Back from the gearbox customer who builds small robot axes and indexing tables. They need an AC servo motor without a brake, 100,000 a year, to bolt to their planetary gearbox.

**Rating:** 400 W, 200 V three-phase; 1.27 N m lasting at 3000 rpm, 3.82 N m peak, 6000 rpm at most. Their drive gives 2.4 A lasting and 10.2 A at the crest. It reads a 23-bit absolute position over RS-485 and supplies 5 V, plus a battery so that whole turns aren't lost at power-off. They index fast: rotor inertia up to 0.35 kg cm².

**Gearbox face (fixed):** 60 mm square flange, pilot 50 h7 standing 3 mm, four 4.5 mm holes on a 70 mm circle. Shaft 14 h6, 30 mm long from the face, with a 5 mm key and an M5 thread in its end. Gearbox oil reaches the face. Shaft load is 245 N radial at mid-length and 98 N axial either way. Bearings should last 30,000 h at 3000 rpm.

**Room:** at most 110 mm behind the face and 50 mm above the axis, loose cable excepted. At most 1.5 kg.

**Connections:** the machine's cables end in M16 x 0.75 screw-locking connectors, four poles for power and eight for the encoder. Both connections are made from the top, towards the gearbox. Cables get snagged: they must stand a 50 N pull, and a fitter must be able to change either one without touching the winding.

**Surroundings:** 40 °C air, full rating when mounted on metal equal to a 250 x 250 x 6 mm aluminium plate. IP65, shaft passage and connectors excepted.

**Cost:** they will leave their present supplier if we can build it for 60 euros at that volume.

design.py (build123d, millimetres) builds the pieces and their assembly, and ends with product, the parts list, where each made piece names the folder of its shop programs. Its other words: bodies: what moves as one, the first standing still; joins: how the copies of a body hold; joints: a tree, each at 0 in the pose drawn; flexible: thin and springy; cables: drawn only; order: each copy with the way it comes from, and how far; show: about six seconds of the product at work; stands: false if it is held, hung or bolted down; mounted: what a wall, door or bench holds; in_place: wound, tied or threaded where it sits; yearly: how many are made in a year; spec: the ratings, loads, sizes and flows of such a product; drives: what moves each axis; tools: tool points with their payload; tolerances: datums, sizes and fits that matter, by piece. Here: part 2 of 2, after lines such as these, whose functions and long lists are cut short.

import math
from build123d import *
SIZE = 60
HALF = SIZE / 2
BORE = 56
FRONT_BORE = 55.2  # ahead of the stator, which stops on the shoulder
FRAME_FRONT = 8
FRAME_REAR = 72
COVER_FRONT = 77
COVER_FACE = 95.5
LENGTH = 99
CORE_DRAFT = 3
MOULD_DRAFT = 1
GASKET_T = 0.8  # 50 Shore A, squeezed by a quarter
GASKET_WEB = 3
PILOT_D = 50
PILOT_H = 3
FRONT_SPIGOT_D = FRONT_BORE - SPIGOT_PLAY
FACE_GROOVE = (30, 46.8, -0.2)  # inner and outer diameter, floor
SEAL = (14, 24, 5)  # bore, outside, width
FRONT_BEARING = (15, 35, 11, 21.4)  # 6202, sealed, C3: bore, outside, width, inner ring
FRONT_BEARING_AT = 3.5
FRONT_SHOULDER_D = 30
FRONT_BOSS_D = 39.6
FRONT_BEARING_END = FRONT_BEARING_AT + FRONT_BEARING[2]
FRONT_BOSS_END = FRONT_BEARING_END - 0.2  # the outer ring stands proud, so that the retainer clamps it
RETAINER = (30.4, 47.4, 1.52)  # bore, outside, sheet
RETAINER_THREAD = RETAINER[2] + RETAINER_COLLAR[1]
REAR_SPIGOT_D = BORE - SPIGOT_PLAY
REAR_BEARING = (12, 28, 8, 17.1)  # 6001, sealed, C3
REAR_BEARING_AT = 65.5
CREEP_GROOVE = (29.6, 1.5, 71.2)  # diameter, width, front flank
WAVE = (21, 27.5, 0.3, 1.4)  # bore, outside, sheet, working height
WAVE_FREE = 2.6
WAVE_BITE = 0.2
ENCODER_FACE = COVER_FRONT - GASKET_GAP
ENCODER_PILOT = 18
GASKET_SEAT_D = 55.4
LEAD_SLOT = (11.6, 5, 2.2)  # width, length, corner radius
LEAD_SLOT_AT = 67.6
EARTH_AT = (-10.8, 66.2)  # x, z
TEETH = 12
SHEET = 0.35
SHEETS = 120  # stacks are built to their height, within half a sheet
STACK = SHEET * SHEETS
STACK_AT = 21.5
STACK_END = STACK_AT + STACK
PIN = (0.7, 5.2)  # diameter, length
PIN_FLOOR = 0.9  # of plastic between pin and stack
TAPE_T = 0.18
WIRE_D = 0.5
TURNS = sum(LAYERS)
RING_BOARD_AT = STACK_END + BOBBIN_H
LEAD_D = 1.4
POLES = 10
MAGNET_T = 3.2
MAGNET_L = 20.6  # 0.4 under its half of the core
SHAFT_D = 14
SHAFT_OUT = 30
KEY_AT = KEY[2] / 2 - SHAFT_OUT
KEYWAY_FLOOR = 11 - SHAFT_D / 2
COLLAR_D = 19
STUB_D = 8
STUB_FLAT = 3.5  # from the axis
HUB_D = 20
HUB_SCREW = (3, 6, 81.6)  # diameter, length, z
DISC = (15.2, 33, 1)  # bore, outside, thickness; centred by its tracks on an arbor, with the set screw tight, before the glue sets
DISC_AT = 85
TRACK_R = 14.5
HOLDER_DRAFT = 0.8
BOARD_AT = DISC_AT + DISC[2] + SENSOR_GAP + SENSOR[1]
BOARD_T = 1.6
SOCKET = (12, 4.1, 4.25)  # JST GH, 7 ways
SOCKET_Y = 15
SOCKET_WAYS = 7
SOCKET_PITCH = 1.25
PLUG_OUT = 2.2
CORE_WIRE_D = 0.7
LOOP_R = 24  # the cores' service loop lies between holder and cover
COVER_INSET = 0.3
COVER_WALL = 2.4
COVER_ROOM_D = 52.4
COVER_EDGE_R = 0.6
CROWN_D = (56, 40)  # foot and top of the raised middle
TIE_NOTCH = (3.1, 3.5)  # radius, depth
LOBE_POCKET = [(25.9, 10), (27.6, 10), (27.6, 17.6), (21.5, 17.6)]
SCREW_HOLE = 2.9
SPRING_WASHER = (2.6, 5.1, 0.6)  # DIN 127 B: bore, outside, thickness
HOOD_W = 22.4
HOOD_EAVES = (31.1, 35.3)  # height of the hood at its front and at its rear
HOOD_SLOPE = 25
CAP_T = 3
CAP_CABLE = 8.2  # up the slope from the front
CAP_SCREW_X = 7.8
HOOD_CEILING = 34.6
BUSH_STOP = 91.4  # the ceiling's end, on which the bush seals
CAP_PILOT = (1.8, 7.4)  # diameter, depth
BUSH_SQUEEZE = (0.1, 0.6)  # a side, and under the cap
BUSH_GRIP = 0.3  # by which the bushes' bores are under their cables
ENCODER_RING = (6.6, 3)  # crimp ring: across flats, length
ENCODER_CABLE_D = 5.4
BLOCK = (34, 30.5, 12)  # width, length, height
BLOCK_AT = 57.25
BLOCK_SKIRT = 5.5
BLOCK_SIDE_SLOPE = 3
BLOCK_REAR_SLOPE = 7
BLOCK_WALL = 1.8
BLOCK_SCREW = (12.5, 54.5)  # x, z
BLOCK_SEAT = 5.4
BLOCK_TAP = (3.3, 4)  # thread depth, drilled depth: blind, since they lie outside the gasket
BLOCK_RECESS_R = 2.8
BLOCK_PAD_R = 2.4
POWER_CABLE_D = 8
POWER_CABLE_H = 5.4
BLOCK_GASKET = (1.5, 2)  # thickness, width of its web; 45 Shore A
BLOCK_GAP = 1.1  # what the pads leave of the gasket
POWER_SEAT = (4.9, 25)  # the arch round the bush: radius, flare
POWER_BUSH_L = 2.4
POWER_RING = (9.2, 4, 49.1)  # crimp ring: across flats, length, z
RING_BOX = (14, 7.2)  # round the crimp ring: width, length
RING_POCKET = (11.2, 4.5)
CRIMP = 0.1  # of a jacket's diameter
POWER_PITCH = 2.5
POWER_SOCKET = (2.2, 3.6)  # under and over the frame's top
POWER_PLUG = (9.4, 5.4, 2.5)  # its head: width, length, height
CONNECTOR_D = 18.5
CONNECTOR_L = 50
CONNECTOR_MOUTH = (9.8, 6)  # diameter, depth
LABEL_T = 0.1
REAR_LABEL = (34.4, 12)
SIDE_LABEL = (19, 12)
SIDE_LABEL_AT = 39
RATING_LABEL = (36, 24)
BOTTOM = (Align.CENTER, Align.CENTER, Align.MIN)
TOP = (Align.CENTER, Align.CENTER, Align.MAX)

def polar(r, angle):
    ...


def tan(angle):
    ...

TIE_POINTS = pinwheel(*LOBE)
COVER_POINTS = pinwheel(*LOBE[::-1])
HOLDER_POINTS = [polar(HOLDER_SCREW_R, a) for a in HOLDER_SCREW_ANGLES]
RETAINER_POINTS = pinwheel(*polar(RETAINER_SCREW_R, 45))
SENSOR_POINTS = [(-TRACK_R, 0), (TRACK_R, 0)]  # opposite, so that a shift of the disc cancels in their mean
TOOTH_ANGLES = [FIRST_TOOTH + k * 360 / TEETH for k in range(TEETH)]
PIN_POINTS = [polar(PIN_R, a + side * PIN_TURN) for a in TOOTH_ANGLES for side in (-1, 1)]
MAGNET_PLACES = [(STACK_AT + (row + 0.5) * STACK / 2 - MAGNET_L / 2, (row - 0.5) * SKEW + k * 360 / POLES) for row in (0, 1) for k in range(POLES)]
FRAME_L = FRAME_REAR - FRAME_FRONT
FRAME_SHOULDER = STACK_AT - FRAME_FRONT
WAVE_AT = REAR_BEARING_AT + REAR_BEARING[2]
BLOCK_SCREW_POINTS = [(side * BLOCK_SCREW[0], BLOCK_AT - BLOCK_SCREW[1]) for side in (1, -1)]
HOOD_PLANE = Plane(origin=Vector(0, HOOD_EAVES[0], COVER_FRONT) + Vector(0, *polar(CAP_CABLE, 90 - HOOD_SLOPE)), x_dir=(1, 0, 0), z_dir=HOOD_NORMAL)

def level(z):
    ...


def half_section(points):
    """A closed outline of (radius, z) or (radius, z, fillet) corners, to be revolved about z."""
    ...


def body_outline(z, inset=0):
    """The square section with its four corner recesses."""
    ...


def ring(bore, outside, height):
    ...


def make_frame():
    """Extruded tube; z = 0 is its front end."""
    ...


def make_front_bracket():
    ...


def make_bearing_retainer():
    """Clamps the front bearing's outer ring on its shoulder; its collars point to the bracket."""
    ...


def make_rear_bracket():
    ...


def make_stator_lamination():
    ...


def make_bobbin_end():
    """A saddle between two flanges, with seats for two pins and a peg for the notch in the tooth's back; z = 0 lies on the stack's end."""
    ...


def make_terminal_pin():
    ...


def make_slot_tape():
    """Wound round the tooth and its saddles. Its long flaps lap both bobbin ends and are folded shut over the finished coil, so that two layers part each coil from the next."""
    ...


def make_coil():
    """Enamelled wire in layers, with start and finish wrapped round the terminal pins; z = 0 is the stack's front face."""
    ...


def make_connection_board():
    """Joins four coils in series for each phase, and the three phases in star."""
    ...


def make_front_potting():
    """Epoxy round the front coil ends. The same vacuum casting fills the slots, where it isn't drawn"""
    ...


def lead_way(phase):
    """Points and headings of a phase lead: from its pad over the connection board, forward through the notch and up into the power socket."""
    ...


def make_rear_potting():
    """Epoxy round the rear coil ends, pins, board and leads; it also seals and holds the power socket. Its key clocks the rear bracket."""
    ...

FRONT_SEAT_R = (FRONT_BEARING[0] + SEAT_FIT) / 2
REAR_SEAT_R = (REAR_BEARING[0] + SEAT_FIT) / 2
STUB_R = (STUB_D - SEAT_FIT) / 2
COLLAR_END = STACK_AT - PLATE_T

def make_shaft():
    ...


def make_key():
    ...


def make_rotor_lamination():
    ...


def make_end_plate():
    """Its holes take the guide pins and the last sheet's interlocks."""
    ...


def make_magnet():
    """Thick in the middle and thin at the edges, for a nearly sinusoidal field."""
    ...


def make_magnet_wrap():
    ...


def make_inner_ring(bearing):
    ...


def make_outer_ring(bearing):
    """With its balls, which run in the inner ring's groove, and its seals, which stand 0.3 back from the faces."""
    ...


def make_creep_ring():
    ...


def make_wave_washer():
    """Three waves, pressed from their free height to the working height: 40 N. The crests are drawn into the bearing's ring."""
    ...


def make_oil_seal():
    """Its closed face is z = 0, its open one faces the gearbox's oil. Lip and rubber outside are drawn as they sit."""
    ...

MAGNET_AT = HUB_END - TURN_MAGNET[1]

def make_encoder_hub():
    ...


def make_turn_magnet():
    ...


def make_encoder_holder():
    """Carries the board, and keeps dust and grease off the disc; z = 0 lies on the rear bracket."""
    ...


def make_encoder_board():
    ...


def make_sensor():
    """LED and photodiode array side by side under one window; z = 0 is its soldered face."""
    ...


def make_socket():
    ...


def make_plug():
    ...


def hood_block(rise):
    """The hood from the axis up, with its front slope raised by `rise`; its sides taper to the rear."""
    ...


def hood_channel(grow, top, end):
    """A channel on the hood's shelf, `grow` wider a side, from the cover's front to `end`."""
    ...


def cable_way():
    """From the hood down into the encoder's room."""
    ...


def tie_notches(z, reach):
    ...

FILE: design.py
def cover_hollows():
    """All that the mould's core forms: the encoder's room, the hood's room with the bush's seat, the screws' holes and the notches over the tie screws."""
    r, lean, floor = COVER_ROOM_D / 2, tan(MOULD_DRAFT), LENGTH - COVER_WALL
    shoulder, notch = COVER_FACE - COVER_WALL + 0.6, COVER_FRONT + TIE_NOTCH[1]
    with BuildPart() as hollows:
        revolve(half_section([(0, COVER_FRONT), (r, COVER_FRONT), (r - (floor - COVER_FRONT) * lean, floor), (0, floor)]), Axis.Z)
        with BuildPart(mode=Mode.SUBTRACT):
            revolve(half_section([(r, shoulder), (r, floor), (CROWN_D[1] / 2 - 0.5, floor)]), Axis.Z)
            with BuildSketch(level(shoulder)):
                Rectangle(HOOD_W - 2 * COVER_WALL, SIZE, align=(Align.CENTER, Align.MIN))
            extrude(amount=floor - shoulder, taper=CORE_DRAFT, mode=Mode.SUBTRACT)
        extrude(tie_notches(notch, 9), amount=-TIE_NOTCH[1], taper=-CORE_DRAFT)
        with BuildSketch(level(COVER_FRONT)) as lobes:  # the lobes behind the tie screws are cored out
            with PolarLocations(0, 4):
                Polygon(*LOBE_POCKET, align=None)
            fillet(lobes.vertices(), 0.7)
        extrude(amount=COVER_FACE - COVER_WALL - COVER_FRONT, taper=MOULD_DRAFT)
        add(hood_channel(0, HOOD_CEILING, floor))
        add(hood_channel(0, HOOD_EAVES[1] + 3, BUSH_STOP))
        with Locations(*[(x, y, COVER_FRONT) for x, y in COVER_POINTS]):
            Cone(SCREW_HOLE / 2 + 0.1, SCREW_HOLE / 2 - 0.1, COVER_FACE - COVER_FRONT, align=BOTTOM)
    return hollows.part


def encoder_cover_moulding():
    with BuildPart() as cover:
        extrude(body_outline(COVER_FRONT, COVER_INSET), amount=COVER_FACE - COVER_FRONT, taper=MOULD_DRAFT)
        fillet(cover.edges().group_by(Axis.Z)[-1], COVER_EDGE_R)
        with BuildSketch(Plane.XZ) as crown:
            Polygon((0, COVER_FACE), (CROWN_D[0] / 2, COVER_FACE), (CROWN_D[1] / 2, LENGTH), (0, LENGTH), align=None)
            fillet(crown.vertices().group_by(Axis.Y)[-1].sort_by(Axis.X)[-1], 4)
        revolve(axis=Axis.Z)
        add(hood_block(0))
        add(cover_hollows(), mode=Mode.SUBTRACT)
        add(cable_way(), mode=Mode.SUBTRACT)
    return cover.part


def make_encoder_cover():
    with BuildPart() as cover:
        add(encoder_cover_moulding())
        with Locations(HOOD_PLANE), GridLocations(2 * CAP_SCREW_X, 0, 2, 1):  # drilled, since no slide draws at this slope
            Cylinder(CAP_PILOT[0] / 2, CAP_PILOT[1], align=TOP, mode=Mode.SUBTRACT)
    return cover.part


def make_hood_cap():
    """Closes the hood, squeezes the cable's bush and takes the pull from its crimp ring; z = 0 lies on the hood's slope."""
    with BuildPart() as cap:
        add(HOOD_PLANE.to_local_coords(hood_block(CAP_T)))
        split(bisect_by=Plane.XY)
        Cone(ENCODER_CABLE_D / 2 + 0.15, ENCODER_CABLE_D / 2 + 0.6, CAP_T, align=BOTTOM, mode=Mode.SUBTRACT)
        with Locations((CAP_SCREW_X, 0), (-CAP_SCREW_X, 0)):
            Cone(1.2, 1.25, CAP_T, align=BOTTOM, mode=Mode.SUBTRACT)
    return cap.part


def make_encoder_bush():
    """A wedge, drawn free: the cap presses it on the shelf, the sides and the ceiling's end, and round the cable; z = 0 is the hood's slope."""
    side, top = BUSH_SQUEEZE
    with BuildPart() as bush:
        add(HOOD_PLANE.to_local_coords(hood_channel(side, SIZE, BUSH_STOP)))
        with Locations((0, CAP_CABLE - 0.6, top)):
            Box(HOOD_W, HOOD_W, HOOD_W, align=(Align.CENTER, Align.MAX, Align.MAX), mode=Mode.INTERSECT)
        with BuildSketch(level(-ENCODER_RING[1])):
            RegularPolygon(ENCODER_RING[0] / 2, 6, major_radius=False)
        extrude(amount=HOOD_W, mode=Mode.SUBTRACT)
        Cylinder((ENCODER_CABLE_D - BUSH_GRIP) / 2, HOOD_W, mode=Mode.SUBTRACT)
    return bush.part


def make_crimp_ring(size, cable_d):
    """Crimped to a hexagon, deep into the cable's jacket; z = 0 is its middle."""
    with BuildPart() as crimped:
        with BuildSketch():
            RegularPolygon(size[0] / 2, 6, major_radius=False)
            Circle(cable_d * (1 - CRIMP) / 2, mode=Mode.SUBTRACT)
        extrude(amount=size[1] / 2, both=True)
    return crimped.part


def make_cover_gasket():
    outside = GASKET_SEAT_D - 0.2
    return ring(outside - 2 * GASKET_WEB, outside, GASKET_T)


def block_body(wall):
    """The outlet block's outside, or with `wall` its room; z = 0 is the frame's top, y points to the flange."""
    width, length, height = BLOCK
    lean, rise = tan(MOULD_DRAFT), height - BLOCK_SKIRT
    with BuildPart() as body:
        for z, side, rear in ((BLOCK_GAP, 0, 0), (BLOCK_SKIRT - wall / 3, 0, 0), (height - wall, BLOCK_SIDE_SLOPE, BLOCK_REAR_SLOPE)):
            side, rear, inset = side * (1 - wall / 1.5 / rise), rear * (1 - wall / 1.5 / rise), wall + z * lean
            with BuildSketch(level(z)):
                with Locations((0, rear / 2)):
                    Rectangle(width - 2 * (inset + side), length - 2 * inset - rear)
        loft(ruled=True)
        fillet([e for e in body.edges() if e.center().Z > BLOCK_GAP + 0.1], 0.5)
    return body.part


def screw_slots(z, r):
    """Round the block's two screws, and open to its sides."""
    with BuildSketch(level(z)) as slots:
        with Locations(*[(x + math.copysign(4, x), y) for x, y in BLOCK_SCREW_POINTS]):
            SlotCenterToCenter(8, 2 * r)
    return slots.sketch


def cable_arch(y, r, flare, rise=0):
    """An arch about the power cable that flares out to the block's rim, lifted by `rise`."""
    with BuildSketch(Plane.XZ.offset(-y)) as arch:
        with BuildLine():
            crown = CenterArc((0, POWER_CABLE_H + rise), r, flare, 180 - 2 * flare)
            foot = r / math.cos(math.radians(flare)) + (POWER_CABLE_H - BLOCK_GAP) * tan(flare)
            Polyline(crown @ 1, (-foot, BLOCK_GAP + rise), (foot, BLOCK_GAP + rise), crown @ 0)
        make_face()
    return arch.sketch


def block_hollows():
    """All that the mould's core forms."""
    roof, ring_y = BLOCK[2] - BLOCK_WALL, BLOCK_AT - POWER_RING[2]
    with BuildPart() as hollows:
        add(block_body(BLOCK_WALL))
        extrude(screw_slots(BLOCK_GAP, BLOCK_RECESS_R + 1.6), amount=roof, taper=-MOULD_DRAFT, mode=Mode.SUBTRACT)
        with BuildSketch(level(BLOCK_GAP)):  # the box that takes pull, push and twist from the cable's crimp ring
            with Locations((0, ring_y + 0.2)):
                RectangleRounded(*RING_BOX, 1)
        extrude(amount=roof, taper=-HOLDER_DRAFT, mode=Mode.SUBTRACT)
        with BuildSketch(level(BLOCK_GAP)):
            with Locations((0, ring_y)):
                Rectangle(*RING_POCKET)
        extrude(amount=roof - BLOCK_GAP, taper=HOLDER_DRAFT)
        extrude(cable_arch(ring_y, POWER_CABLE_D / 2 + 0.1, 2), amount=RING_BOX[1] / 2 + 0.6, both=True)
        extrude(cable_arch(BLOCK[1] / 2, *POWER_SEAT), amount=POWER_BUSH_L + 0.5)
    return hollows.part


def make_outlet_block():
    with BuildPart() as block:
        add(block_body(0))
        add(block_hollows(), mode=Mode.SUBTRACT)
        with BuildSketch():  # pads that limit the gasket's squeeze
            add(screw_slots(0, BLOCK_PAD_R))
            Rectangle(BLOCK[0] - 0.6, BLOCK[1], mode=Mode.INTERSECT)
        extrude(amount=BLOCK_GAP)
        extrude(screw_slots(BLOCK_SEAT, BLOCK_RECESS_R - 0.1), amount=BLOCK[2], taper=-MOULD_DRAFT, mode=Mode.SUBTRACT)
        with Locations(*BLOCK_SCREW_POINTS):
            Cone(SCREW_HOLE / 2 - 0.05, SCREW_HOLE / 2 + 0.05, BLOCK_SEAT, align=BOTTOM, mode=Mode.SUBTRACT)
    return block.part


GASKET_BUSH_H = POWER_CABLE_H + (BLOCK_GASKET[0] - BLOCK_GAP) / 2


def make_block_gasket():
    """Gasket and cable bush in one, drawn free: the block presses rim, flanks and crown down by the same 0.4."""
    (thick, web), width, length = BLOCK_GASKET, BLOCK[0] - 0.6, BLOCK[1] - 0.6
    with BuildPart() as gasket:
        with BuildSketch():
            RectangleRounded(width, length, 0.6)
            with BuildSketch(mode=Mode.SUBTRACT):
                RectangleRounded(width - 2 * web, length - 2 * web, 0.6)
                add(screw_slots(0, BLOCK_PAD_R + 0.15 + web), mode=Mode.SUBTRACT)
            add(screw_slots(0, BLOCK_PAD_R + 0.15), mode=Mode.SUBTRACT)
        extrude(amount=thick)
        arch = cable_arch(length / 2, POWER_SEAT[0] + 0.1, POWER_SEAT[1], thick - BLOCK_GAP)
        extrude(arch, amount=POWER_BUSH_L)
        with Locations((0, length / 2, 0)):
            Box(arch.bounding_box().size.X, POWER_BUSH_L, thick, align=(Align.CENTER, Align.MAX, Align.MIN))
        with BuildSketch(Plane.XZ):
            with Locations((0, GASKET_BUSH_H)):
                Circle((POWER_CABLE_D - BUSH_GRIP) / 2)
        extrude(amount=-BLOCK[1], mode=Mode.SUBTRACT)
    return gasket.part


def power_plug_section(z, play):
    """Three poles in a row; the cut corner keys plug and socket."""
    with BuildSketch(level(z)) as section:
        Rectangle(3 * POWER_PITCH + play, POWER_PITCH + play)
        chamfer(section.vertices().sort_by_distance((POWER_PITCH, POWER_PITCH))[0], 0.8)
    return section.sketch


def make_power_socket():
    """Lines the frame's slot, so that no lead meets its edges; z = 0 is the frame's top."""
    (width, length, r), (under, over) = LEAD_SLOT, POWER_SOCKET
    with BuildPart() as socket:
        with BuildSketch(level(-under)):
            RectangleRounded(width - 0.06, length - 0.06, r)
        extrude(amount=under)
        chamfer(socket.edges().group_by(Axis.Z)[0], 0.3)
        Box(width + 1.6, length - 0.06, 1, align=BOTTOM)
        with BuildSketch(level(1)):
            RectangleRounded(POWER_PLUG[0], length - 0.6, 0.6)
        extrude(amount=over - 1)
        with BuildSketch(level(-under)):
            RectangleRounded(2 * POWER_PITCH + 3, length - 1.6, 1)
        extrude(amount=under + 0.3, mode=Mode.SUBTRACT)
        extrude(power_plug_section(1, 0.06), amount=over, mode=Mode.SUBTRACT)
    return socket.part


def make_power_plug():
    """Angled: its three cores leave toward the flange."""
    (width, length, height), over = POWER_PLUG, POWER_SOCKET[1]
    with BuildPart() as plug:
        with Locations((0, -POWER_PITCH / 2, over)):
            Box(width, length, height, align=(Align.CENTER, Align.MIN, Align.MIN))
        extrude(power_plug_section(1.1, 0), amount=over - 1.1)
        with BuildSketch(Plane.XZ.offset(POWER_PITCH / 2 - length)):
            with Locations((0, over + height / 2)), GridLocations(POWER_PITCH, 0, 3, 1):
                Circle(LEAD_D / 2 + 0.1)
        extrude(amount=2, mode=Mode.SUBTRACT)
    return plug.part


def make_label(size):
    with BuildPart() as label:
        with BuildSketch():
            RectangleRounded(*size, 0.5)
        extrude(amount=LABEL_T)
    return label.part


# ---------------------------------------------------------------- screws and terminals

def make_cap_screw(d, length, head, key):
    """ISO 4762."""
    with BuildPart() as screw:
        Cylinder(head / 2, d, align=BOTTOM)
        chamfer(screw.edges().sort_by(Axis.Z)[-1], d / 12)
        Cylinder(d / 2, length, align=TOP)
        chamfer(screw.edges().sort_by(Axis.Z)[0], d / 8)
        with BuildSketch(level(d)):
            RegularPolygon(key / 2, 6, major_radius=False)
        extrude(amount=-0.55 * d, mode=Mode.SUBTRACT)
    return screw.part


def make_set_screw(d, length):
    """ISO 4026."""
    with BuildPart() as screw:
        Cylinder(d / 2, length, align=TOP)
        chamfer(screw.edges().sort_by(Axis.Z)[0], 0.12 * d)
        with BuildSketch():
            RegularPolygon(d / 4, 6, major_radius=False)
        extrude(amount=-2, mode=Mode.SUBTRACT)
    return screw.part


def make_spring_washer():
    """Drawn pressed flat."""
    with BuildPart() as washer:
        add(ring(*SPRING_WASHER))
        with Locations(Location((SPRING_WASHER[1] / 2, 0, SPRING_WASHER[2] / 2), (30, 0, 0))):
            Box(SPRING_WASHER[1], 0.2, 4 * SPRING_WASHER[2], mode=Mode.SUBTRACT)
    return washer.part


def make_pan_screw(d, length, head, height, point=0):
    """ISO 7045, or with `point` a tapping screw."""
    with BuildPart() as screw:
        Cylinder(head / 2, height, align=BOTTOM)
        fillet(screw.edges().sort_by(Axis.Z)[-1], 0.55 * height)
        Cylinder(d / 2, length, align=TOP)
        chamfer(screw.edges().sort_by(Axis.Z)[0], 0.4 * d if point else d / 8)
        with BuildPart(mode=Mode.SUBTRACT):
            with Locations((0, 0, height)):
                Box(head, 0.14 * head, height, align=TOP)
                Box(0.14 * head, head, height, align=TOP)
                Cone(0.1 * head, 0.3 * head, 0.7 * height, align=TOP, mode=Mode.INTERSECT)
    return screw.part


TAG = (2.7, 4.8, 0.3, 8.75, 2.5)  # hole, ring, sheet, from the screw to the eye, tail's width


def make_earth_tag():
    hole, outside, sheet, eye, tail = TAG
    with BuildPart() as tag:
        with BuildSketch():
            Circle(outside / 2)
            with Locations((eye / 2, 0)):
                SlotCenterToCenter(eye, tail)
            Circle(hole / 2, mode=Mode.SUBTRACT)
            with Locations((eye, 0)):
                Circle(0.6, mode=Mode.SUBTRACT)
        extrude(amount=sheet)
    return tag.part


LOCK_WASHER = (2.7, 5.5, 0.4)  # DIN 6798 A: bore, outside, sheet


def make_lock_washer():
    """Drawn pressed flat."""
    with BuildPart() as washer:
        add(ring(*LOCK_WASHER))
        with PolarLocations(LOCK_WASHER[1] / 2, 9):
            Box(1.4, 0.3, LOCK_WASHER[2], align=BOTTOM, mode=Mode.SUBTRACT)
    return washer.part


def make_connector(poles):
    """Straight metal cable plug; z = 0 is the mouth of its cable clamp."""
    r, shell, end, mouth, depth = CONNECTOR_D / 2, CONNECTOR_D / 2 - 0.4, CONNECTOR_L, CONNECTOR_MOUTH[0] / 2, CONNECTOR_MOUTH[1]
    with BuildPart() as connector:
        with BuildSketch(Plane.XZ):
            with BuildLine():
                Polyline((0, end - 7), (6.6, end - 7), (6.6, end), (7.5, end), (8, end - 0.5), (8, end - 4.5), (7.4, end - 4.5), (7.4, end - 5.5), (r - 0.6, end - 5.5), (r, end - 6.1),
                         (r, 37.6), (r - 0.5, 37.4), (r - 0.5, 37), (r, 36.8), (r, 30.8), (r - 0.4, 30.6), (r - 0.4, 30.3), (r - 0.1, 30.1), (r - 0.1, 27.6),
                         (r - 1.2, 27.4), (r - 1.2, 26.7), (shell, 26.5), (shell, 13))
                TangentArc((shell, 13), (6.2, 0.4), tangent=(0, -1))
                Polyline((6.2, 0.4), (5.8, 0), (mouth, 0), (mouth, depth), (0, depth), (0, end - 7))
            make_face()
        revolve(axis=Axis.Z)
        with BuildSketch(level(31.2)):  # knurl of the locking ring
            with PolarLocations(r, 48):
                Polygon((-0.13, 0), (0.02, -0.55), (0.3, 0), (0.02, 0.55), align=None)
        extrude(amount=12.4, mode=Mode.SUBTRACT)
        with Locations((0, 0, end - 7)):  # contacts and key
            with PolarLocations(3.5, poles):
                Cylinder(0.75, 5.5, align=BOTTOM)
            with Locations((6.3, 0)):
                Box(1.2, 2, 6.5, align=BOTTOM)
    return connector.part


def make_connector_bush(cable_d):
    """The rubber in a connector's mouth."""
    with BuildPart() as bush:
        with Locations((0, 0, 0.3)):
            add(ring(cable_d, CONNECTOR_MOUTH[0], CONNECTOR_MOUTH[1] - 0.3))
        chamfer(bush.edges().group_by(Axis.Z)[0].sort_by(SortBy.RADIUS)[-1], 0.3)
    return bush.part


# ---------------------------------------------------------------- places

MOTOR = Location((0, 0, HALF), (90, 0, 0))


def at(z, x=0, y=0, turn=0, flip=False):
    """A place in the motor, z back from the flange face."""
    return MOTOR * Location((x, y, z), (0, 0, turn)) * Location((0, 0, 0), (180 * flip, 0, 0))


def point(x, y, z):
    return [x, -z, HALF + y]


def on_top(x, z, height=0, turn=0):
    return Location(point(x, HALF + height, z), (0, 0, turn))


def on_hood(x=0, height=0):
    return MOTOR * HOOD_PLANE.location * Location((x, 0, height))


def heading(bearing, climb):
    """A direction, `bearing` to the right of the shaft's and `climb` above level."""
    level_part, up = polar(1, climb)
    ahead, right = polar(level_part, bearing)
    return Vector(right, ahead, up)


def lying(x, y, bearing, dip):
    """A connector whose mouth is over (x, y) and whose front end rests on the floor."""
    way = heading(bearing, -dip)
    low = max(-way.Z * z + r * math.cos(math.radians(dip)) for r, z in ((CONNECTOR_D / 2, CONNECTOR_L - 6.1), (8, CONNECTOR_L - 0.5)))
    return Plane(origin=(x, y, low), z_dir=way)


ENCODER_END = lying(28.5, 20, 30, 37)
POWER_END = lying(53.6, 56, 25, 15.5)
EARTH_TURN = 60

if __name__ == "__main__":
    stator_lamination, rotor_lamination, bobbin, coil, magnet, end_plate = make_stator_lamination(), make_rotor_lamination(), make_bobbin_end(), make_coil(), make_magnet(), make_end_plate()
    tape, pin, sensor, spring_washer, retainer_screw = make_slot_tape(), make_terminal_pin(), make_sensor(), make_spring_washer(), make_cap_screw(2.5, 16, 4.5, 2)
    tie_screw, cover_screw, block_screw = make_cap_screw(3, 75, 5.5, 2.5), make_pan_screw(2.5, 25, 5, 2.1), make_pan_screw(2.5, 8, 5, 2.1)
    board_screw, cap_screw = make_pan_screw(2, 16, 4, 1.6), make_pan_screw(2.2, 9.5, 4.2, 1.8, point=True)
    assembly = Compound(children=[
        at(FRAME_FRONT) * make_frame(),  # Frame-1
        at(0) * make_front_bracket(),  # Front bracket-1
        at(0) * make_rear_bracket(),  # Rear bracket-1
        *[at(COVER_FRONT, x, y) * tie_screw for x, y in TIE_POINTS],  # Tie screw, thread lock
        *[at(STACK_AT + i * SHEET, turn=a) * stator_lamination for a in TOOTH_ANGLES for i in range(SHEETS)],  # Stator lamination
        *[at(STACK_AT + rear * STACK, turn=a, flip=rear) * bobbin for a in TOOTH_ANGLES for rear in (False, True)],  # Bobbin end
        *[at(STACK_END + PIN_FLOOR, x, y) * pin for x, y in PIN_POINTS],  # Terminal pin
        *[at(STACK_AT, turn=a) * tape for a in TOOTH_ANGLES],  # Slot tape
        *[at(STACK_AT, turn=a) * coil for a in TOOTH_ANGLES],  # Stator coil
        at(RING_BOARD_AT) * make_connection_board(),  # Connection board-1
        at(0) * make_front_potting(),  # Front potting-1
        at(0) * make_rear_potting(),  # Rear potting-1
        at(0) * make_shaft(),  # Shaft-1
        at(KEY_AT, y=KEYWAY_FLOOR) * make_key(),  # Key-1
        *[at(STACK_AT + (i + (i < SHEETS / 2)) * SHEET, flip=i < SHEETS / 2) * rotor_lamination for i in range(SHEETS)],  # Rotor lamination
        *[at(z) * end_plate for z in (COLLAR_END, STACK_END)],  # Rotor end plate
        *[at(z, turn=a) * magnet for z, a in MAGNET_PLACES],  # Rotor magnet
        at(STACK_AT) * make_magnet_wrap(),  # Magnet wrap-1
        at(FRONT_BEARING_AT) * make_inner_ring(FRONT_BEARING),  # Front bearing inner ring-1
        at(FRONT_BEARING_AT) * make_outer_ring(FRONT_BEARING),  # Front bearing outer ring-1
        at(FRONT_BEARING_END + RETAINER[2], flip=True) * make_bearing_retainer(),  # Bearing retainer-1
        *[at(FACE_GROOVE[2], x, y, flip=True) * retainer_screw for x, y in RETAINER_POINTS],  # Retainer screw, thread lock
        at(REAR_BEARING_AT) * make_inner_ring(REAR_BEARING),  # Rear bearing inner ring-1
        at(REAR_BEARING_AT) * make_outer_ring(REAR_BEARING),  # Rear bearing outer ring-1
        at(CREEP_GROOVE[2] + CREEP_GROOVE[1] / 2) * make_creep_ring(),  # Bearing O-ring-1
        at(WAVE_AT - WAVE_BITE) * make_wave_washer(),  # Wave washer-1
        at(SEAL[2] - PILOT_H, flip=True) * make_oil_seal(),  # Oil seal-1
        at(0) * make_encoder_hub(),  # Encoder hub-1
        Location(point(0, STUB_FLAT + HUB_SCREW[1], HUB_SCREW[2])) * make_set_screw(*HUB_SCREW[:2]),  # Hub screw, thread lock-1
        at(DISC_AT) * ring(*DISC),  # Code disc-1
        at(MAGNET_AT) * make_turn_magnet(),  # Turn count magnet-1
        at(ENCODER_FACE) * make_encoder_holder(),  # Encoder holder-1
        at(BOARD_AT) * make_encoder_board(),  # Encoder board-1
        *[at(BOARD_AT, x, y) * sensor for x, y in SENSOR_POINTS],  # Encoder sensor
        at(BOARD_AT + BOARD_T, 0, SOCKET_Y) * make_socket(),  # Encoder socket-1
        at(BOARD_AT + BOARD_T, 0, SOCKET_Y) * make_plug(),  # Encoder plug-1
        *[at(BOARD_AT + BOARD_T, x, y) * board_screw for x, y in HOLDER_POINTS],  # Board screw, thread lock
        at(ENCODER_FACE) * make_cover_gasket(),  # Cover gasket-1
        at(0) * make_encoder_cover(),  # Encoder cover-1
        *[at(COVER_FACE, x, y) * spring_washer for x, y in COVER_POINTS],  # Cover washer
        *[at(COVER_FACE + SPRING_WASHER[2], x, y) * cover_screw for x, y in COVER_POINTS],  # Cover screw, thread lock
        on_hood(height=-ENCODER_RING[1] / 2) * make_crimp_ring(ENCODER_RING, ENCODER_CABLE_D),  # Encoder cable crimp ring-1
        on_hood() * make_encoder_bush(),  # Encoder cable bush-1
        on_hood() * make_hood_cap(),  # Hood cap-1
        *[on_hood(side * CAP_SCREW_X, CAP_T) * cap_screw for side in (1, -1)],  # Hood screw
        on_top(*EARTH_AT, turn=EARTH_TURN) * make_earth_tag(),  # Earth tag-1
        on_top(*EARTH_AT, TAG[2]) * make_lock_washer(),  # Earth washer-1
        on_top(*EARTH_AT, TAG[2] + LOCK_WASHER[2]) * make_pan_screw(2.5, 4, 5, 2.1),  # Earth screw-1
        on_top(0, BLOCK_AT) * make_block_gasket(),  # Block gasket-1
        on_top(0, LEAD_SLOT_AT) * make_power_socket(),  # Power socket-1
        on_top(0, LEAD_SLOT_AT) * make_power_plug(),  # Power plug-1
        at(POWER_RING[2], y=HALF + POWER_CABLE_H) * make_crimp_ring(POWER_RING, POWER_CABLE_D),  # Power cable crimp ring-1
        on_top(0, BLOCK_AT) * make_outlet_block(),  # Outlet block-1
        *[on_top(side * BLOCK_SCREW[0], BLOCK_SCREW[1], BLOCK_SEAT) * block_screw for side in (1, -1)],  # Block screw, thread lock
        ENCODER_END.location * make_connector(8),  # Encoder connector-1
        ENCODER_END.location * make_connector_bush(ENCODER_CABLE_D),  # Encoder connector bush-1
        POWER_END.location * make_connector(4),  # Power connector-1
        POWER_END.location * make_connector_bush(POWER_CABLE_D),  # Power connector bush-1
        at(LENGTH) * make_label(REAR_LABEL),  # Rear label-1
        Plane(origin=point(HALF, 0, SIDE_LABEL_AT), x_dir=(0, 1, 0), z_dir=(1, 0, 0)).location * make_label(SIDE_LABEL),  # Side label-1
        Plane(origin=point(-HALF, 0, SIDE_LABEL_AT), x_dir=(0, -1, 0), z_dir=(-1, 0, 0)).location * make_label(RATING_LABEL),  # Rating label-1
    ])


# ---------------------------------------------------------------- product

def copies(name, count, first=1):
    return [f"{name}-{k}" for k in range(first, first + count)]


def put(names, way, travel, **more):
    return {"put": [names] if isinstance(names, str) else names, "from": list(way), "travel": travel, **more}


def made(folder, material, finish):
    return {"folder": folder, "material": material, "finish": finish}


def tapped(d, pitch, start, end, male=False):
    return {"male": male, "d": d, "pitch": pitch, "from": list(start), "to": list(end)}


def cable(d, colour, *through):
    return {"d": d, "finish": colour, "through": [["frame", list(p), list(way)] for p, way in through]}


REAR, FRONT, UP = (0, -1, 0), (0, 1, 0), (0, 0, 1)
HOOD_WAY = heading(0, 90 - HOOD_SLOPE)
STACKS = [copies("Stator lamination", SHEETS, 1 + k * SHEETS) for k in range(TEETH)]
CORE, MAGNETS, COILS = copies("Rotor lamination", SHEETS), copies("Rotor magnet", 2 * POLES), copies("Stator coil", TEETH)
BOBBINS = [copies("Bobbin end", 2, 1 + 2 * k) for k in range(TEETH)]
TAPES = copies("Slot tape", TEETH)
PINS = [copies("Terminal pin", 2, 1 + 2 * k) for k in range(TEETH)]
HOUSING_PLASTIC = "PBT-GF30 V0"
CORE_STEEL = "electrical steel M270-35A"
POTTING = {"bought": "epoxy potting resin, mineral-filled, class 155, 18 kV/mm, cast under vacuum", "material": "epoxy", "finish": "#2a2a2a plastic"}
ENCODER_CONNECTOR = "circular cable plug M16, 8 pins, metal, shielded, 60 V, 5 A"
POWER_CONNECTOR = "circular cable plug M16, 4 pins, metal, 250 V, 7 A"

ENCODER_JACKET = on_hood(height=-7.3).position
POWER_JACKET = Vector(point(0, HALF + POWER_CABLE_H, 53.5))


def turned_way(x, y, z):
    """A direction in the motor."""
    return [x, -z, y]


def phase_lead(phase, colour):
    return cable(LEAD_D, colour, *[(point(*place), turned_way(*way)) for place, way in lead_way(phase)])


def phase_core(pole, colour):
    """From the power plug into the power cable."""
    mouth = point(pole * POWER_PITCH, HALF + POWER_SOCKET[1] + POWER_PLUG[2] / 2, LEAD_SLOT_AT + POWER_PITCH / 2 - POWER_PLUG[1] + 1)
    return cable(LEAD_D, colour, (mouth, FRONT), (POWER_JACKET + Vector(1.7 * pole, 0, -1.7 * (not pole)), FRONT))


def earth_core():
    """It loops over the power plug, with 17 mm of slack, so that it is the last to take any pull."""
    eye = (on_top(*EARTH_AT, 1.1, EARTH_TURN) * Pos(TAG[3], 0)).position
    loop = [((-7.4, 5, 61.8), (0.2, 0.75, 0.6)), ((-1.8, 8.5, 64.4), (1, 0.1, 0)), ((3, 8.5, 59.5), (-0.1, -0.1, -1))]
    return cable(LEAD_D, "#7fb239 rubber", (eye, turned_way(-0.4, 0.55, 0.75)), *[(point(x, HALF + h, z), turned_way(*way)) for (x, h, z), way in loop],
                 (POWER_JACKET + Vector(0, 0, 1.7), turned_way(-0.3, -0.15, -1)))


def encoder_core(way, colour):
    """From the plug round a service loop, 40 mm longer than the straight way, into the encoder cable."""
    x = ((SOCKET_WAYS - 1) / 2 - way) * SOCKET_PITCH
    out, aside = polar(CORE_WIRE_D * (way > 0), 60 * way)  # its place in the bundle
    loop = []
    for angle, z, course in ((107, 89, -70), (109, 84, -105), (98, 80, 180), (78, 80, 180), (66, 84, 90), (77, 88, 0)):  # course: 0 is anticlockwise, 90 rearward
        radial, around = Vector(polar(1, angle)), Vector(polar(1, angle + 90))
        along = around * math.cos(math.radians(course)) + Vector(0, 0, math.sin(math.radians(course)))
        loop.append((point(*(radial * (LOOP_R + out) + radial.cross(along) * aside + Vector(0, 0, z))), turned_way(*along)))
    return cable(CORE_WIRE_D, colour, (point(x, SOCKET_Y + SOCKET[1] / 2 + PLUG_OUT - 0.5, BOARD_AT + BOARD_T + SOCKET[2] / 2), UP), *loop,
                 (ENCODER_JACKET + Vector(out, 0, 0) + HOOD_WAY.cross(Vector(aside, 0, 0)), HOOD_WAY))


product = {
    "name": "AC servo motor, 400 W, 60 mm flange",
    "yearly": 100000,

    "pieces": {
        "Frame": {**made("frame", "aluminium 6063-T6", "#e4e5e3 anodised aluminium"),
                  "threads": [tapped(2.5, 0.45, (x, HALF, z - FRAME_FRONT), (x, HALF - depth, z - FRAME_FRONT))
                              for x, z, depth in ((*EARTH_AT, 5), (*BLOCK_SCREW, BLOCK_TAP[0]), (-BLOCK_SCREW[0], BLOCK_SCREW[1], BLOCK_TAP[0]))]},
        "Front bracket": made("front_bracket", "aluminium A380", "aluminium"),
        "Rear bracket": made("rear_bracket", "aluminium A380", "aluminium"),
        "Stator lamination": made("stator_lamination", CORE_STEEL, "grey steel"),
        "Bobbin end": made("bobbin_end", HOUSING_PLASTIC, "#e6dcc0 plastic"),
        "Terminal pin": {"bought": f"bobbin terminal pin {PIN[0]} x {PIN[1]}, star-swaged, tinned brass", "material": "brass, tinned", "finish": "tinned", "grams": 0.02},
        "Slot tape": {"bought": f"adhesive aramid paper tape {TAPE_T} mm, class 155, with flaps", "material": "aramid paper", "finish": "#efe6cf plastic", "grams": 0.35},
        "Stator coil": {"bought": f"enamelled copper winding wire {WIRE_D} mm, grade 2, class 180, {TURNS} turns", "material": "copper", "finish": "copper", "grams": 13.0},
        "Connection board": made("connection_board", "FR4", "green plastic"),
        "Front potting": {**POTTING, "grams": 7},
        "Rear potting": {**POTTING, "grams": 12},
        "Shaft": made("shaft", "steel C45", "bright steel"),
        "Key": {"bought": "square-ended parallel key DIN6885 B 5 x 5, cut to 22.5, steel C45", "material": "steel C45", "finish": "bright steel", "grams": 4.4},
        "Rotor lamination": made("rotor_lamination", CORE_STEEL, "grey steel"),
        "Rotor end plate": made("rotor_end_plate", "stainless steel 304", "stainless steel"),
        "Rotor magnet": {"bought": f"sintered neodymium arc magnet N48SH, {MAGNET_L} x 7.3 x {MAGNET_T}, ground to 0.05, nickel-plated", "material": "neodymium", "finish": "nickel", "grams": 2.9},
        "Magnet wrap": {"bought": "glass fibre banding tape 0.15 mm, epoxy-impregnated", "material": "glass fibre", "finish": "#c9b26b plastic", "grams": 1.1},
        "Front bearing inner ring": {"bought": "BEARING 6202"},
        "Front bearing outer ring": {"bought": "BEARING 6202"},  # sealed, C3, with a dynamic load rating of at least 8060 N
        "Bearing retainer": {**made("bearing_retainer", "galvanised steel DX51D", "zinc steel"),
                             "threads": [tapped(2.5, 0.45, (x, y, 0), (x, y, RETAINER_THREAD)) for x, y in RETAINER_POINTS]},
        "Retainer screw, thread lock": {"bought": "ISO4762 M2.5x16"},  # with a ring of sealant under its head, against the gearbox's oil
        "Rear bearing inner ring": {"bought": "BEARING 6001"},
        "Rear bearing outer ring": {"bought": "BEARING 6001"},
        "Bearing O-ring": {"bought": "ORING 28x1", "material": "rubber FKM"},
        "Wave washer": {"bought": f"wave spring washer for bearing 6001, 27.5 x 21 x 0.3, free height {WAVE_FREE}, 40 N, at most 44 N", "material": "spring steel", "finish": "bright steel", "grams": 0.58, "flexible": True},
        "Oil seal": {"bought": "rotary shaft seal 14 x 24 x 5, type A, fkm", "material": "rubber FKM", "finish": "black rubber", "grams": 3.5},
        "Tie screw, thread lock": {"bought": "ISO4762 M3x75", "finish": "blackened steel"},
        "Encoder hub": {**made("encoder_hub", "aluminium 6061-T6", "aluminium"), "threads": [tapped(3, 0.5, (0, HUB_D / 2, HUB_SCREW[2]), (0, STUB_D / 2, HUB_SCREW[2]))]},
        "Hub screw, thread lock": {"bought": "ISO4026 M3x6"},
        "Code disc": {"bought": "reflective glass encoder code disc 33 x 15.2 x 1, 1024 lines with nonius tracks", "material": "glass", "finish": "clear", "grams": 1.7},
        "Turn count magnet": {"bought": "disc magnet 10 x 2, magnetised across, neodymium N35SH", "material": "neodymium", "finish": "nickel", "grams": 1.2},
        "Encoder holder": made("encoder_holder", HOUSING_PLASTIC, "#303030 plastic"),
        "Encoder board": made("encoder_board", "FR4", "green plastic"),
        "Encoder sensor": {"bought": "reflective optical encoder sensor with its own light, QFN-16, 3.3 V, working gap 1 to 2 mm", "material": "epoxy", "finish": "black plastic", "grams": 0.05},
        "Encoder socket": {"bought": "JST GH socket SM07B-GHS-TB, 7 ways, 1 A", "material": "PA6", "finish": "#f0ead8 plastic", "grams": 0.3},
        "Encoder plug": {"bought": "JST GH plug GHR-07V-S with crimp contacts, 7 ways, 1 A", "material": "PA6", "finish": "white plastic", "grams": 0.2},
        "Board screw, thread lock": {"bought": "ISO7045 M2x16"},
        "Cover gasket": made("cover_gasket", "rubber NBR", "black rubber"),
        "Encoder cover": made("encoder_cover", HOUSING_PLASTIC, "#2e302d plastic"),
        "Cover washer": {"bought": "spring lock washer M2.5, DIN 127 B, 2.6 x 5.1 x 0.6, captive on its screw", "material": "spring steel", "finish": "blackened steel", "grams": 0.07},
        "Cover screw, thread lock": {"bought": "ISO7045 M2.5x25", "finish": "blackened steel"},
        "Encoder cable crimp ring": {"bought": "crimp ring, strain relief for cable 5.4 mm, brass, 3 long", "material": "brass", "finish": "tinned", "grams": 0.45},
        "Encoder cable bush": made("encoder_cable_bush", "rubber NBR", "black rubber"),
        "Hood cap": made("hood_cap", HOUSING_PLASTIC, "#2e302d plastic"),
        "Hood screw": {"bought": "TAPPING 2.2x9.5", "finish": "blackened steel"},
        "Earth tag": {"bought": "solder tag M2.5, straight", "material": "brass, tinned", "finish": "tinned", "grams": 0.08},
        "Earth washer": {"bought": "serrated lock washer DIN 6798 A 2.7, 2.7 x 5.5 x 0.4", "material": "spring steel", "finish": "zinc steel", "grams": 0.05},
        "Earth screw": {"bought": "ISO7045 M2.5x4"},
        "Block gasket": made("block_gasket", "rubber NBR", "black rubber"),
        "Power socket": {"bought": "panel socket with three leads, keyed, 2.5 pitch, 250 V, 8 A", "material": "PBT-GF30 V0", "finish": "#f0ead8 plastic", "grams": 0.5},
        "Power plug": {"bought": "angled cable plug with crimp contacts, 3 ways, keyed, 2.5 pitch, 250 V, 8 A", "material": "PBT-GF30 V0", "finish": "white plastic", "grams": 0.35},
        "Power cable crimp ring": {"bought": "crimp ring, strain relief for cable 8 mm, brass, 4 long", "material": "brass", "finish": "tinned", "grams": 1.1},
        "Outlet block": made("outlet_block", HOUSING_PLASTIC, "#2e302d plastic"),
        "Block screw, thread lock": {"bought": "ISO7045 M2.5x8", "finish": "blackened steel"},
        "Encoder connector": {"bought": ENCODER_CONNECTOR, "material": "brass", "finish": "nickel", "grams": 35},
        "Encoder connector bush": {"bought": ENCODER_CONNECTOR, "material": "rubber NBR", "finish": "black rubber", "grams": 0.4},
        "Power connector": {"bought": POWER_CONNECTOR, "material": "brass", "finish": "nickel", "grams": 35},
        "Power connector bush": {"bought": POWER_CONNECTOR, "material": "rubber NBR", "finish": "black rubber", "grams": 0.2},
        "Rear label": made("rear_label", "PET", "white plastic"),
        "Side label": made("side_label", "PET", "white plastic"),
        "Rating label": made("rating_label", "PET", "#c8c8c8 plastic"),
    },
    "bodies": {
        "frame": ["Frame-1"],
        "rotor": ["Shaft-1", "Key-1", *CORE, *copies("Rotor end plate", 2), *MAGNETS, "Magnet wrap-1", "Front bearing inner ring-1", "Rear bearing inner ring-1",
                  "Encoder hub-1", "Hub screw, thread lock-1", "Code disc-1", "Turn count magnet-1"],
    },
    "joins": [
        # The interlocks hold each stack as it leaves the die, and the resin bonds it; tape and resin hold bobbin ends and coils on it.
        *[[a, b, "glue"] for stack in STACKS for a, b in zip(stack, stack[1:])],
        *[[bobbin, stack[end], "glue"] for pair, stack in zip(BOBBINS, STACKS) for bobbin, end in zip(pair, (0, -1))],
        *[[tape, bobbin, "glue"] for tape, pair in zip(TAPES, BOBBINS) for bobbin in pair],
        *[[coil, tape, "glue"] for coil, tape in zip(COILS, TAPES)],
        *[[pin, pair[1], "press"] for pins, pair in zip(PINS, BOBBINS) for pin in pins],  # the swaged wings cut into the plastic, and aren't drawn
        *[[pin, other, "solder"] for pins, coil in zip(PINS, COILS) for pin in pins for other in (coil, "Connection board-1")],
        *[[potting, other, "glue"] for potting in ("Front potting-1", "Rear potting-1") for other in ("Frame-1", *COILS)],
        *[["Rear potting-1", other, "glue"] for other in ("Connection board-1", "Power socket-1")],
        # The teeth are closed to a ring on a mandrel and welded along their seams. The frame, at 150 C, is shrunk over the whole ring
        *[[stack[SHEETS // 2], "Frame-1", "glue"] for stack in STACKS],
        *[[name, "Shaft-1", "press"] for name in (*CORE, *copies("Rotor end plate", 2), "Front bearing inner ring-1", "Rear bearing inner ring-1")],
        ["Key-1", "Shaft-1", "press"],  # between the flanks of the open keyway; in use the coupling's hub covers it
        *[[a, b, "glue"] for a, b in zip(CORE, CORE[1:])],
        # Each magnet is bonded over its whole length to the core, between two ribs, and these take the torque.
        *[[magnet, f"Rotor end plate-{1 + k // POLES}", "glue"] for k, magnet in enumerate(MAGNETS)],
        *[[magnet, "Magnet wrap-1", "glue"] for magnet in MAGNETS],
        ["Oil seal-1", "Front bracket-1", "press"],  # its rubber outside is 0.2 over the bore, and is drawn at the bore's size
        ["Code disc-1", "Encoder hub-1", "glue"],
        ["Turn count magnet-1", "Encoder hub-1", "glue"],
        *[[name, "Encoder board-1", "solder"] for name in (*copies("Encoder sensor", 2), "Encoder socket-1")],
        ["Encoder plug-1", "Encoder socket-1", "press"],  # held by its contacts' springs and a latch, which aren't drawn
        ["Power plug-1", "Power socket-1", "press"],  # held by its contacts' springs, which aren't drawn, and by the block's roof
        ["Rear label-1", "Encoder cover-1", "glue"],
        ["Side label-1", "Frame-1", "glue"],
        ["Rating label-1", "Frame-1", "glue"],
    ],
    "joints": [{"name": "shaft", "type": "hinge", "on": "frame", "moves": "rotor", "at": point(0, 0, 0), "axis": FRONT}],
    "drives": [{"joint": "shaft", "by": ["Stator coil-1", "Rotor magnet-1"], "rated": 1.27, "peak": 3.82, "speed": 6000 * 6, "brake": False}],
    "tools": [{"on": "Shaft-1", "at": point(0, 0, -SHAFT_OUT / 2), "payload_kg": 25}],  # the rated radial load, 245 N
    # Supplies, all from the drive in its cabinet, which also holds the breaker, the overload trip and the stop circuit:
    #   U, V, W   200 V three-phase, 2.1 A lasting of the drive's 2.4 A, 10.2 A at the crest: power cable, 0.5 mm2 cores, power plug and socket, leads, connection board, pins, coils
    #   earth     power cable, green core, connector's shell, earth tag on a spot of the frame that is left bare
    #   5 V       0.1 A: encoder cable, plug, encoder board, both sensors and line driver; the position returns on one RS-485 pair
    #   3.6 V     from the outside battery, for counting turns: encoder cable, plug, controller and the two magnetic latches only
    "cables": [
        cable(ENCODER_CABLE_D, "#333531 rubber", (ENCODER_JACKET, HOOD_WAY), (on_hood(height=2).position, HOOD_WAY), ((1, -69, 76.5), heading(5, 16)), ((3, -43, 77), heading(6, -10)),
              ((8, -10, 67.8), heading(10, -18)), ((16.5, 7.5, 56), heading(32, -50)), (ENCODER_END.origin, ENCODER_END.z_dir), (ENCODER_END.origin + ENCODER_END.z_dir * 5, ENCODER_END.z_dir)),
        cable(POWER_CABLE_D, "#333531 rubber", (POWER_JACKET, FRONT), (POWER_JACKET + Vector(0, 7, 0), FRONT), ((8, -24, 65), heading(42, 0)), ((26, -5, 65.2), heading(42, -14)),
              ((40, 15, 49), heading(26, -39)), ((48, 37, 31.5), heading(19, -34)), (POWER_END.origin, POWER_END.z_dir), (POWER_END.origin + POWER_END.z_dir * 5, POWER_END.z_dir)),
        *[wire for phase, pole, colour in (("U", 0, "red rubber"), ("V", -1, "white rubber"), ("W", 1, "black rubber")) for wire in (phase_lead(phase, colour), phase_core(pole, colour))],
        earth_core(),
        *[encoder_core(way, f"{colour} rubber") for way, colour in enumerate(("white", "black", "red", "pink", "blue", "purple", "grey"))],
    ],
    "order": [
        put("Front bracket-1", UP, 70),
        put(["Front bearing outer ring-1", "Front bearing inner ring-1"], REAR, 20),
        put("Bearing retainer-1", REAR, 10),
        put(copies("Retainer screw, thread lock", 4), FRONT, 22),
        # The dies stack teeth and core halves sheet by sheet, and deliver them locked. The core's halves are pressed on over two guide pins.
        {"group": "rotor", "steps": [
            put("Shaft-1", UP, 30),
            *[put(name, REAR, 65) for name in ("Rotor end plate-1", *CORE)],
            *[put(magnet, at(0, turn=a).x_axis.direction, 10) for magnet, (_, a) in zip(MAGNETS, MAGNET_PLACES)],
            put("Rotor end plate-2", REAR, 25),
            {"put": ["Magnet wrap-1"], "in_place": "wound"},
            put(["Rear bearing outer ring-1", "Rear bearing inner ring-1"], REAR, 20),  # pressed by its inner ring, with the shaft's collar on the anvil
        ]},
        put("@rotor", REAR, 55),  # pressed by the shaft's rear shoulder; a sleeve through the empty seal seat backs the front bearing's inner ring
        {"group": "housed stator", "steps": [
            *[step for k in range(TEETH) for step in (
                {"group": f"tooth {k + 1}", "steps": [*[put(name, REAR, 5) for name in STACKS[k]], put(BOBBINS[k][0], FRONT, 8), put(BOBBINS[k][1], REAR, 8), put(PINS[k], REAR, 8),
                                                      {"put": [TAPES[k]], "in_place": "wound"}, {"put": [COILS[k]], "in_place": "wound"}]},
                put(f"@tooth {k + 1}", REAR, 55))],
            put("Frame-1", FRONT, 60),
            put("Connection board-1", REAR, 10),
            put("Power socket-1", UP, 10),  # its three leads drop through the slot, and are soldered from the open end
            {"put": ["Front potting-1"], "in_place": "poured"},
            {"put": ["Rear potting-1"], "in_place": "poured"},
        ]},
        put("@housed stator", REAR, 80),  # on guides, against the magnets' pull; liquid sealant closes both spigots and isn't drawn
        {"group": "rear end", "steps": [put("Rear bracket-1", UP, 70), put("Bearing O-ring-1", FRONT, 10), put("Wave washer-1", FRONT, 12)]},
        put("@rear end", REAR, 20),
        put(copies("Tie screw, thread lock", 4), REAR, 80),
        put("Oil seal-1", FRONT, 35),  # over a sleeve that covers the keyway
        put("Key-1", UP, 10),
        # Both cables come as tested harnesses, with connector, crimp ring and plug on them, and the gasket or the cap and bush.
        put("Block gasket-1", UP, 15),
        put("Power cable crimp ring-1", UP, 15),
        put("Earth tag-1", UP, 10),
        put("Earth washer-1", UP, 10),
        put("Earth screw-1", UP, 10),
        put("Power plug-1", UP, 10),
        put("Outlet block-1", UP, 15),
        put(copies("Block screw, thread lock", 2), UP, 20),
        put("Encoder holder-1", REAR, 15),
        {"group": "disc", "steps": [put("Encoder hub-1", UP, 30), put("Code disc-1", REAR, 10), put("Turn count magnet-1", REAR, 10)]},
        put("@disc", REAR, 15),  # a gauge on the holder's rim sets the disc to the sensors' gap, within 0.03, while the set screw is tightened
        put("Hub screw, thread lock-1", UP, 25),
        {"group": "board", "steps": [put("Encoder board-1", UP, 50), put(copies("Encoder sensor", 2), FRONT, 5), put("Encoder socket-1", REAR, 8)]},
        put("@board", REAR, 10),
        put(copies("Board screw, thread lock", 3), REAR, 20),
        put("Encoder plug-1", UP, 8),  # passed in through the hood of the loose cover
        put("Cover gasket-1", REAR, 20),
        put("Encoder cover-1", REAR, 25),
        *[step for k in range(1, 5) for step in (
            {"group": f"cover screw {k}", "steps": [put(f"Cover screw, thread lock-{k}", REAR, 30), put(f"Cover washer-{k}", FRONT, 30)]}, put(f"@cover screw {k}", REAR, 30))],
        put("Encoder cable bush-1", HOOD_WAY, 12),
        put("Encoder cable crimp ring-1", HOOD_WAY, 10),
        put("Hood cap-1", HOOD_WAY, 10),
        put(copies("Hood screw", 2), HOOD_WAY, 12),
        put(["Encoder connector-1", "Encoder connector bush-1"], ENCODER_END.z_dir, 10),
        put(["Power connector-1", "Power connector bush-1"], POWER_END.z_dir, 10),
        put("Rear label-1", REAR, 5),
        put("Side label-1", (1, 0, 0), 5),
        put("Rating label-1", (-1, 0, 0), 5),
    ],
    "tolerances": {
        "Frame": {"general": "ISO 2768-mK", "datums": [[0, (HALF + BORE / 2) / 2, 0], [0, 0, FRAME_L / 2]],
                  "features": [{"at": [0, 0, FRAME_L / 2], "size": "H6", "ra": 0.8}, {"at": [0, 0, FRAME_SHOULDER / 2], "size": "H7", "position": 0.02},
                               {"at": [0, (FRONT_BORE + BORE) / 4, FRAME_SHOULDER], "place": 0.05}, {"at": [0, -(HALF + BORE / 2) / 2, FRAME_L], "place": 0.05}]},
        "Front bracket": {"datums": [[0, (HALF + BORE / 2) / 2, FRAME_FRONT], [FRONT_SPIGOT_D / 2, 0, FRAME_FRONT + 1]],
                          "features": [{"at": [FRONT_SPIGOT_D / 2, 0, FRAME_FRONT + 1], "size": "h7"}, {"at": [PILOT_D / 2, 0, -1], "size": "h7", "position": 0.04},
                                       {"at": [FRONT_BEARING[1] / 2, 0, FRONT_BEARING_AT + 5], "size": "JS6", "position": 0.02, "ra": 0.8},
                                       {"at": [FRONT_SHOULDER_D / 2 + 1, 0, FRONT_BEARING_AT], "place": 0.03}, {"at": [FRONT_BOSS_D / 2 - 1, 0, FRONT_BOSS_END], "place": 0.03}]},
        "Rear bracket": {"datums": [[0, -(HALF + BORE / 2) / 2, FRAME_REAR], [REAR_SPIGOT_D / 2, 0, FRAME_REAR - 1]],
                         "features": [{"at": [REAR_SPIGOT_D / 2, 0, FRAME_REAR - 1], "size": "h7"}, {"at": [REAR_BEARING[1] / 2, 0, REAR_BEARING_AT + 4], "size": "H6", "position": 0.025, "ra": 0.8},
                                      {"at": [ENCODER_PILOT / 2, 0, ENCODER_FACE - 1], "size": "H8", "position": 0.04},
                                      {"at": [WAVE[0] / 2 + 1, 0, WAVE_AT + WAVE[3]], "place": 0.05}, {"at": [TRACK_R, 0, ENCODER_FACE], "place": 0.05}]},
        "Shaft": {"general": "ISO 2768-mK", "datums": [[COLLAR_D / 2 - 0.5, 0, FRONT_BEARING_END], [FRONT_SEAT_R, 0, FRONT_BEARING_AT + 5]],
                  "features": [{"at": [SHAFT_D / 2, 0, -SHAFT_OUT / 2], "size": "h6", "position": 0.02, "ra": 0.4},
                               {"at": [FRONT_SEAT_R, 0, FRONT_BEARING_AT + 5], "size": "js5"}, {"at": [REAR_SEAT_R, 0, REAR_BEARING_AT + 5], "size": "js5"},
                               {"at": [STUB_R, 0, HUB_SCREW[2]], "size": "js5", "position": 0.01},
                               {"at": [COLLAR_D / 2 - 0.5, 0, COLLAR_END], "place": 0.05}, {"at": [REAR_SEAT_R + 1, 0, REAR_BEARING_AT], "place": 0.05}]},
        "Encoder hub": {"general": "ISO 2768-fH", "datums": [[HUB_D / 2 - 1, 0, DISC_AT], [STUB_D / 2, 0, HUB_SCREW[2]]],
                        "features": [{"at": [STUB_D / 2, 0, HUB_SCREW[2]], "size": "H6", "ra": 0.8}]},
    },
    "show": [{"move": {"shaft": 90}, "seconds": 0.8}, {"move": {"shaft": 0}, "seconds": 0.8}, {"move": {"shaft": 1080}, "seconds": 3, "steady": True}, {"move": {"shaft": 1440}, "seconds": 1.4}],
    "stands": False,
    "mounted": ["Front bracket-1"],
    # IP65 holds for the body, not for the shaft's passage or the connectors.
    "spec": {"grams": 1200, "volts": 200, "watts": 400, "ip": 65, "rpm": 6000,
             "mates": [["Front bracket-1", "PCD 70"], ["Shaft-1", "M5"]],
             "loads": [{"on": "Shaft-1", "newtons": 245, "way": [0, 0, -1], "at": point(0, 0, -SHAFT_OUT / 2)}, {"on": "Shaft-1", "newtons": 98, "way": REAR, "at": point(0, 0, -SHAFT_OUT)},
                       {"joint": "shaft", "newton_metres": 3.82}]},
}
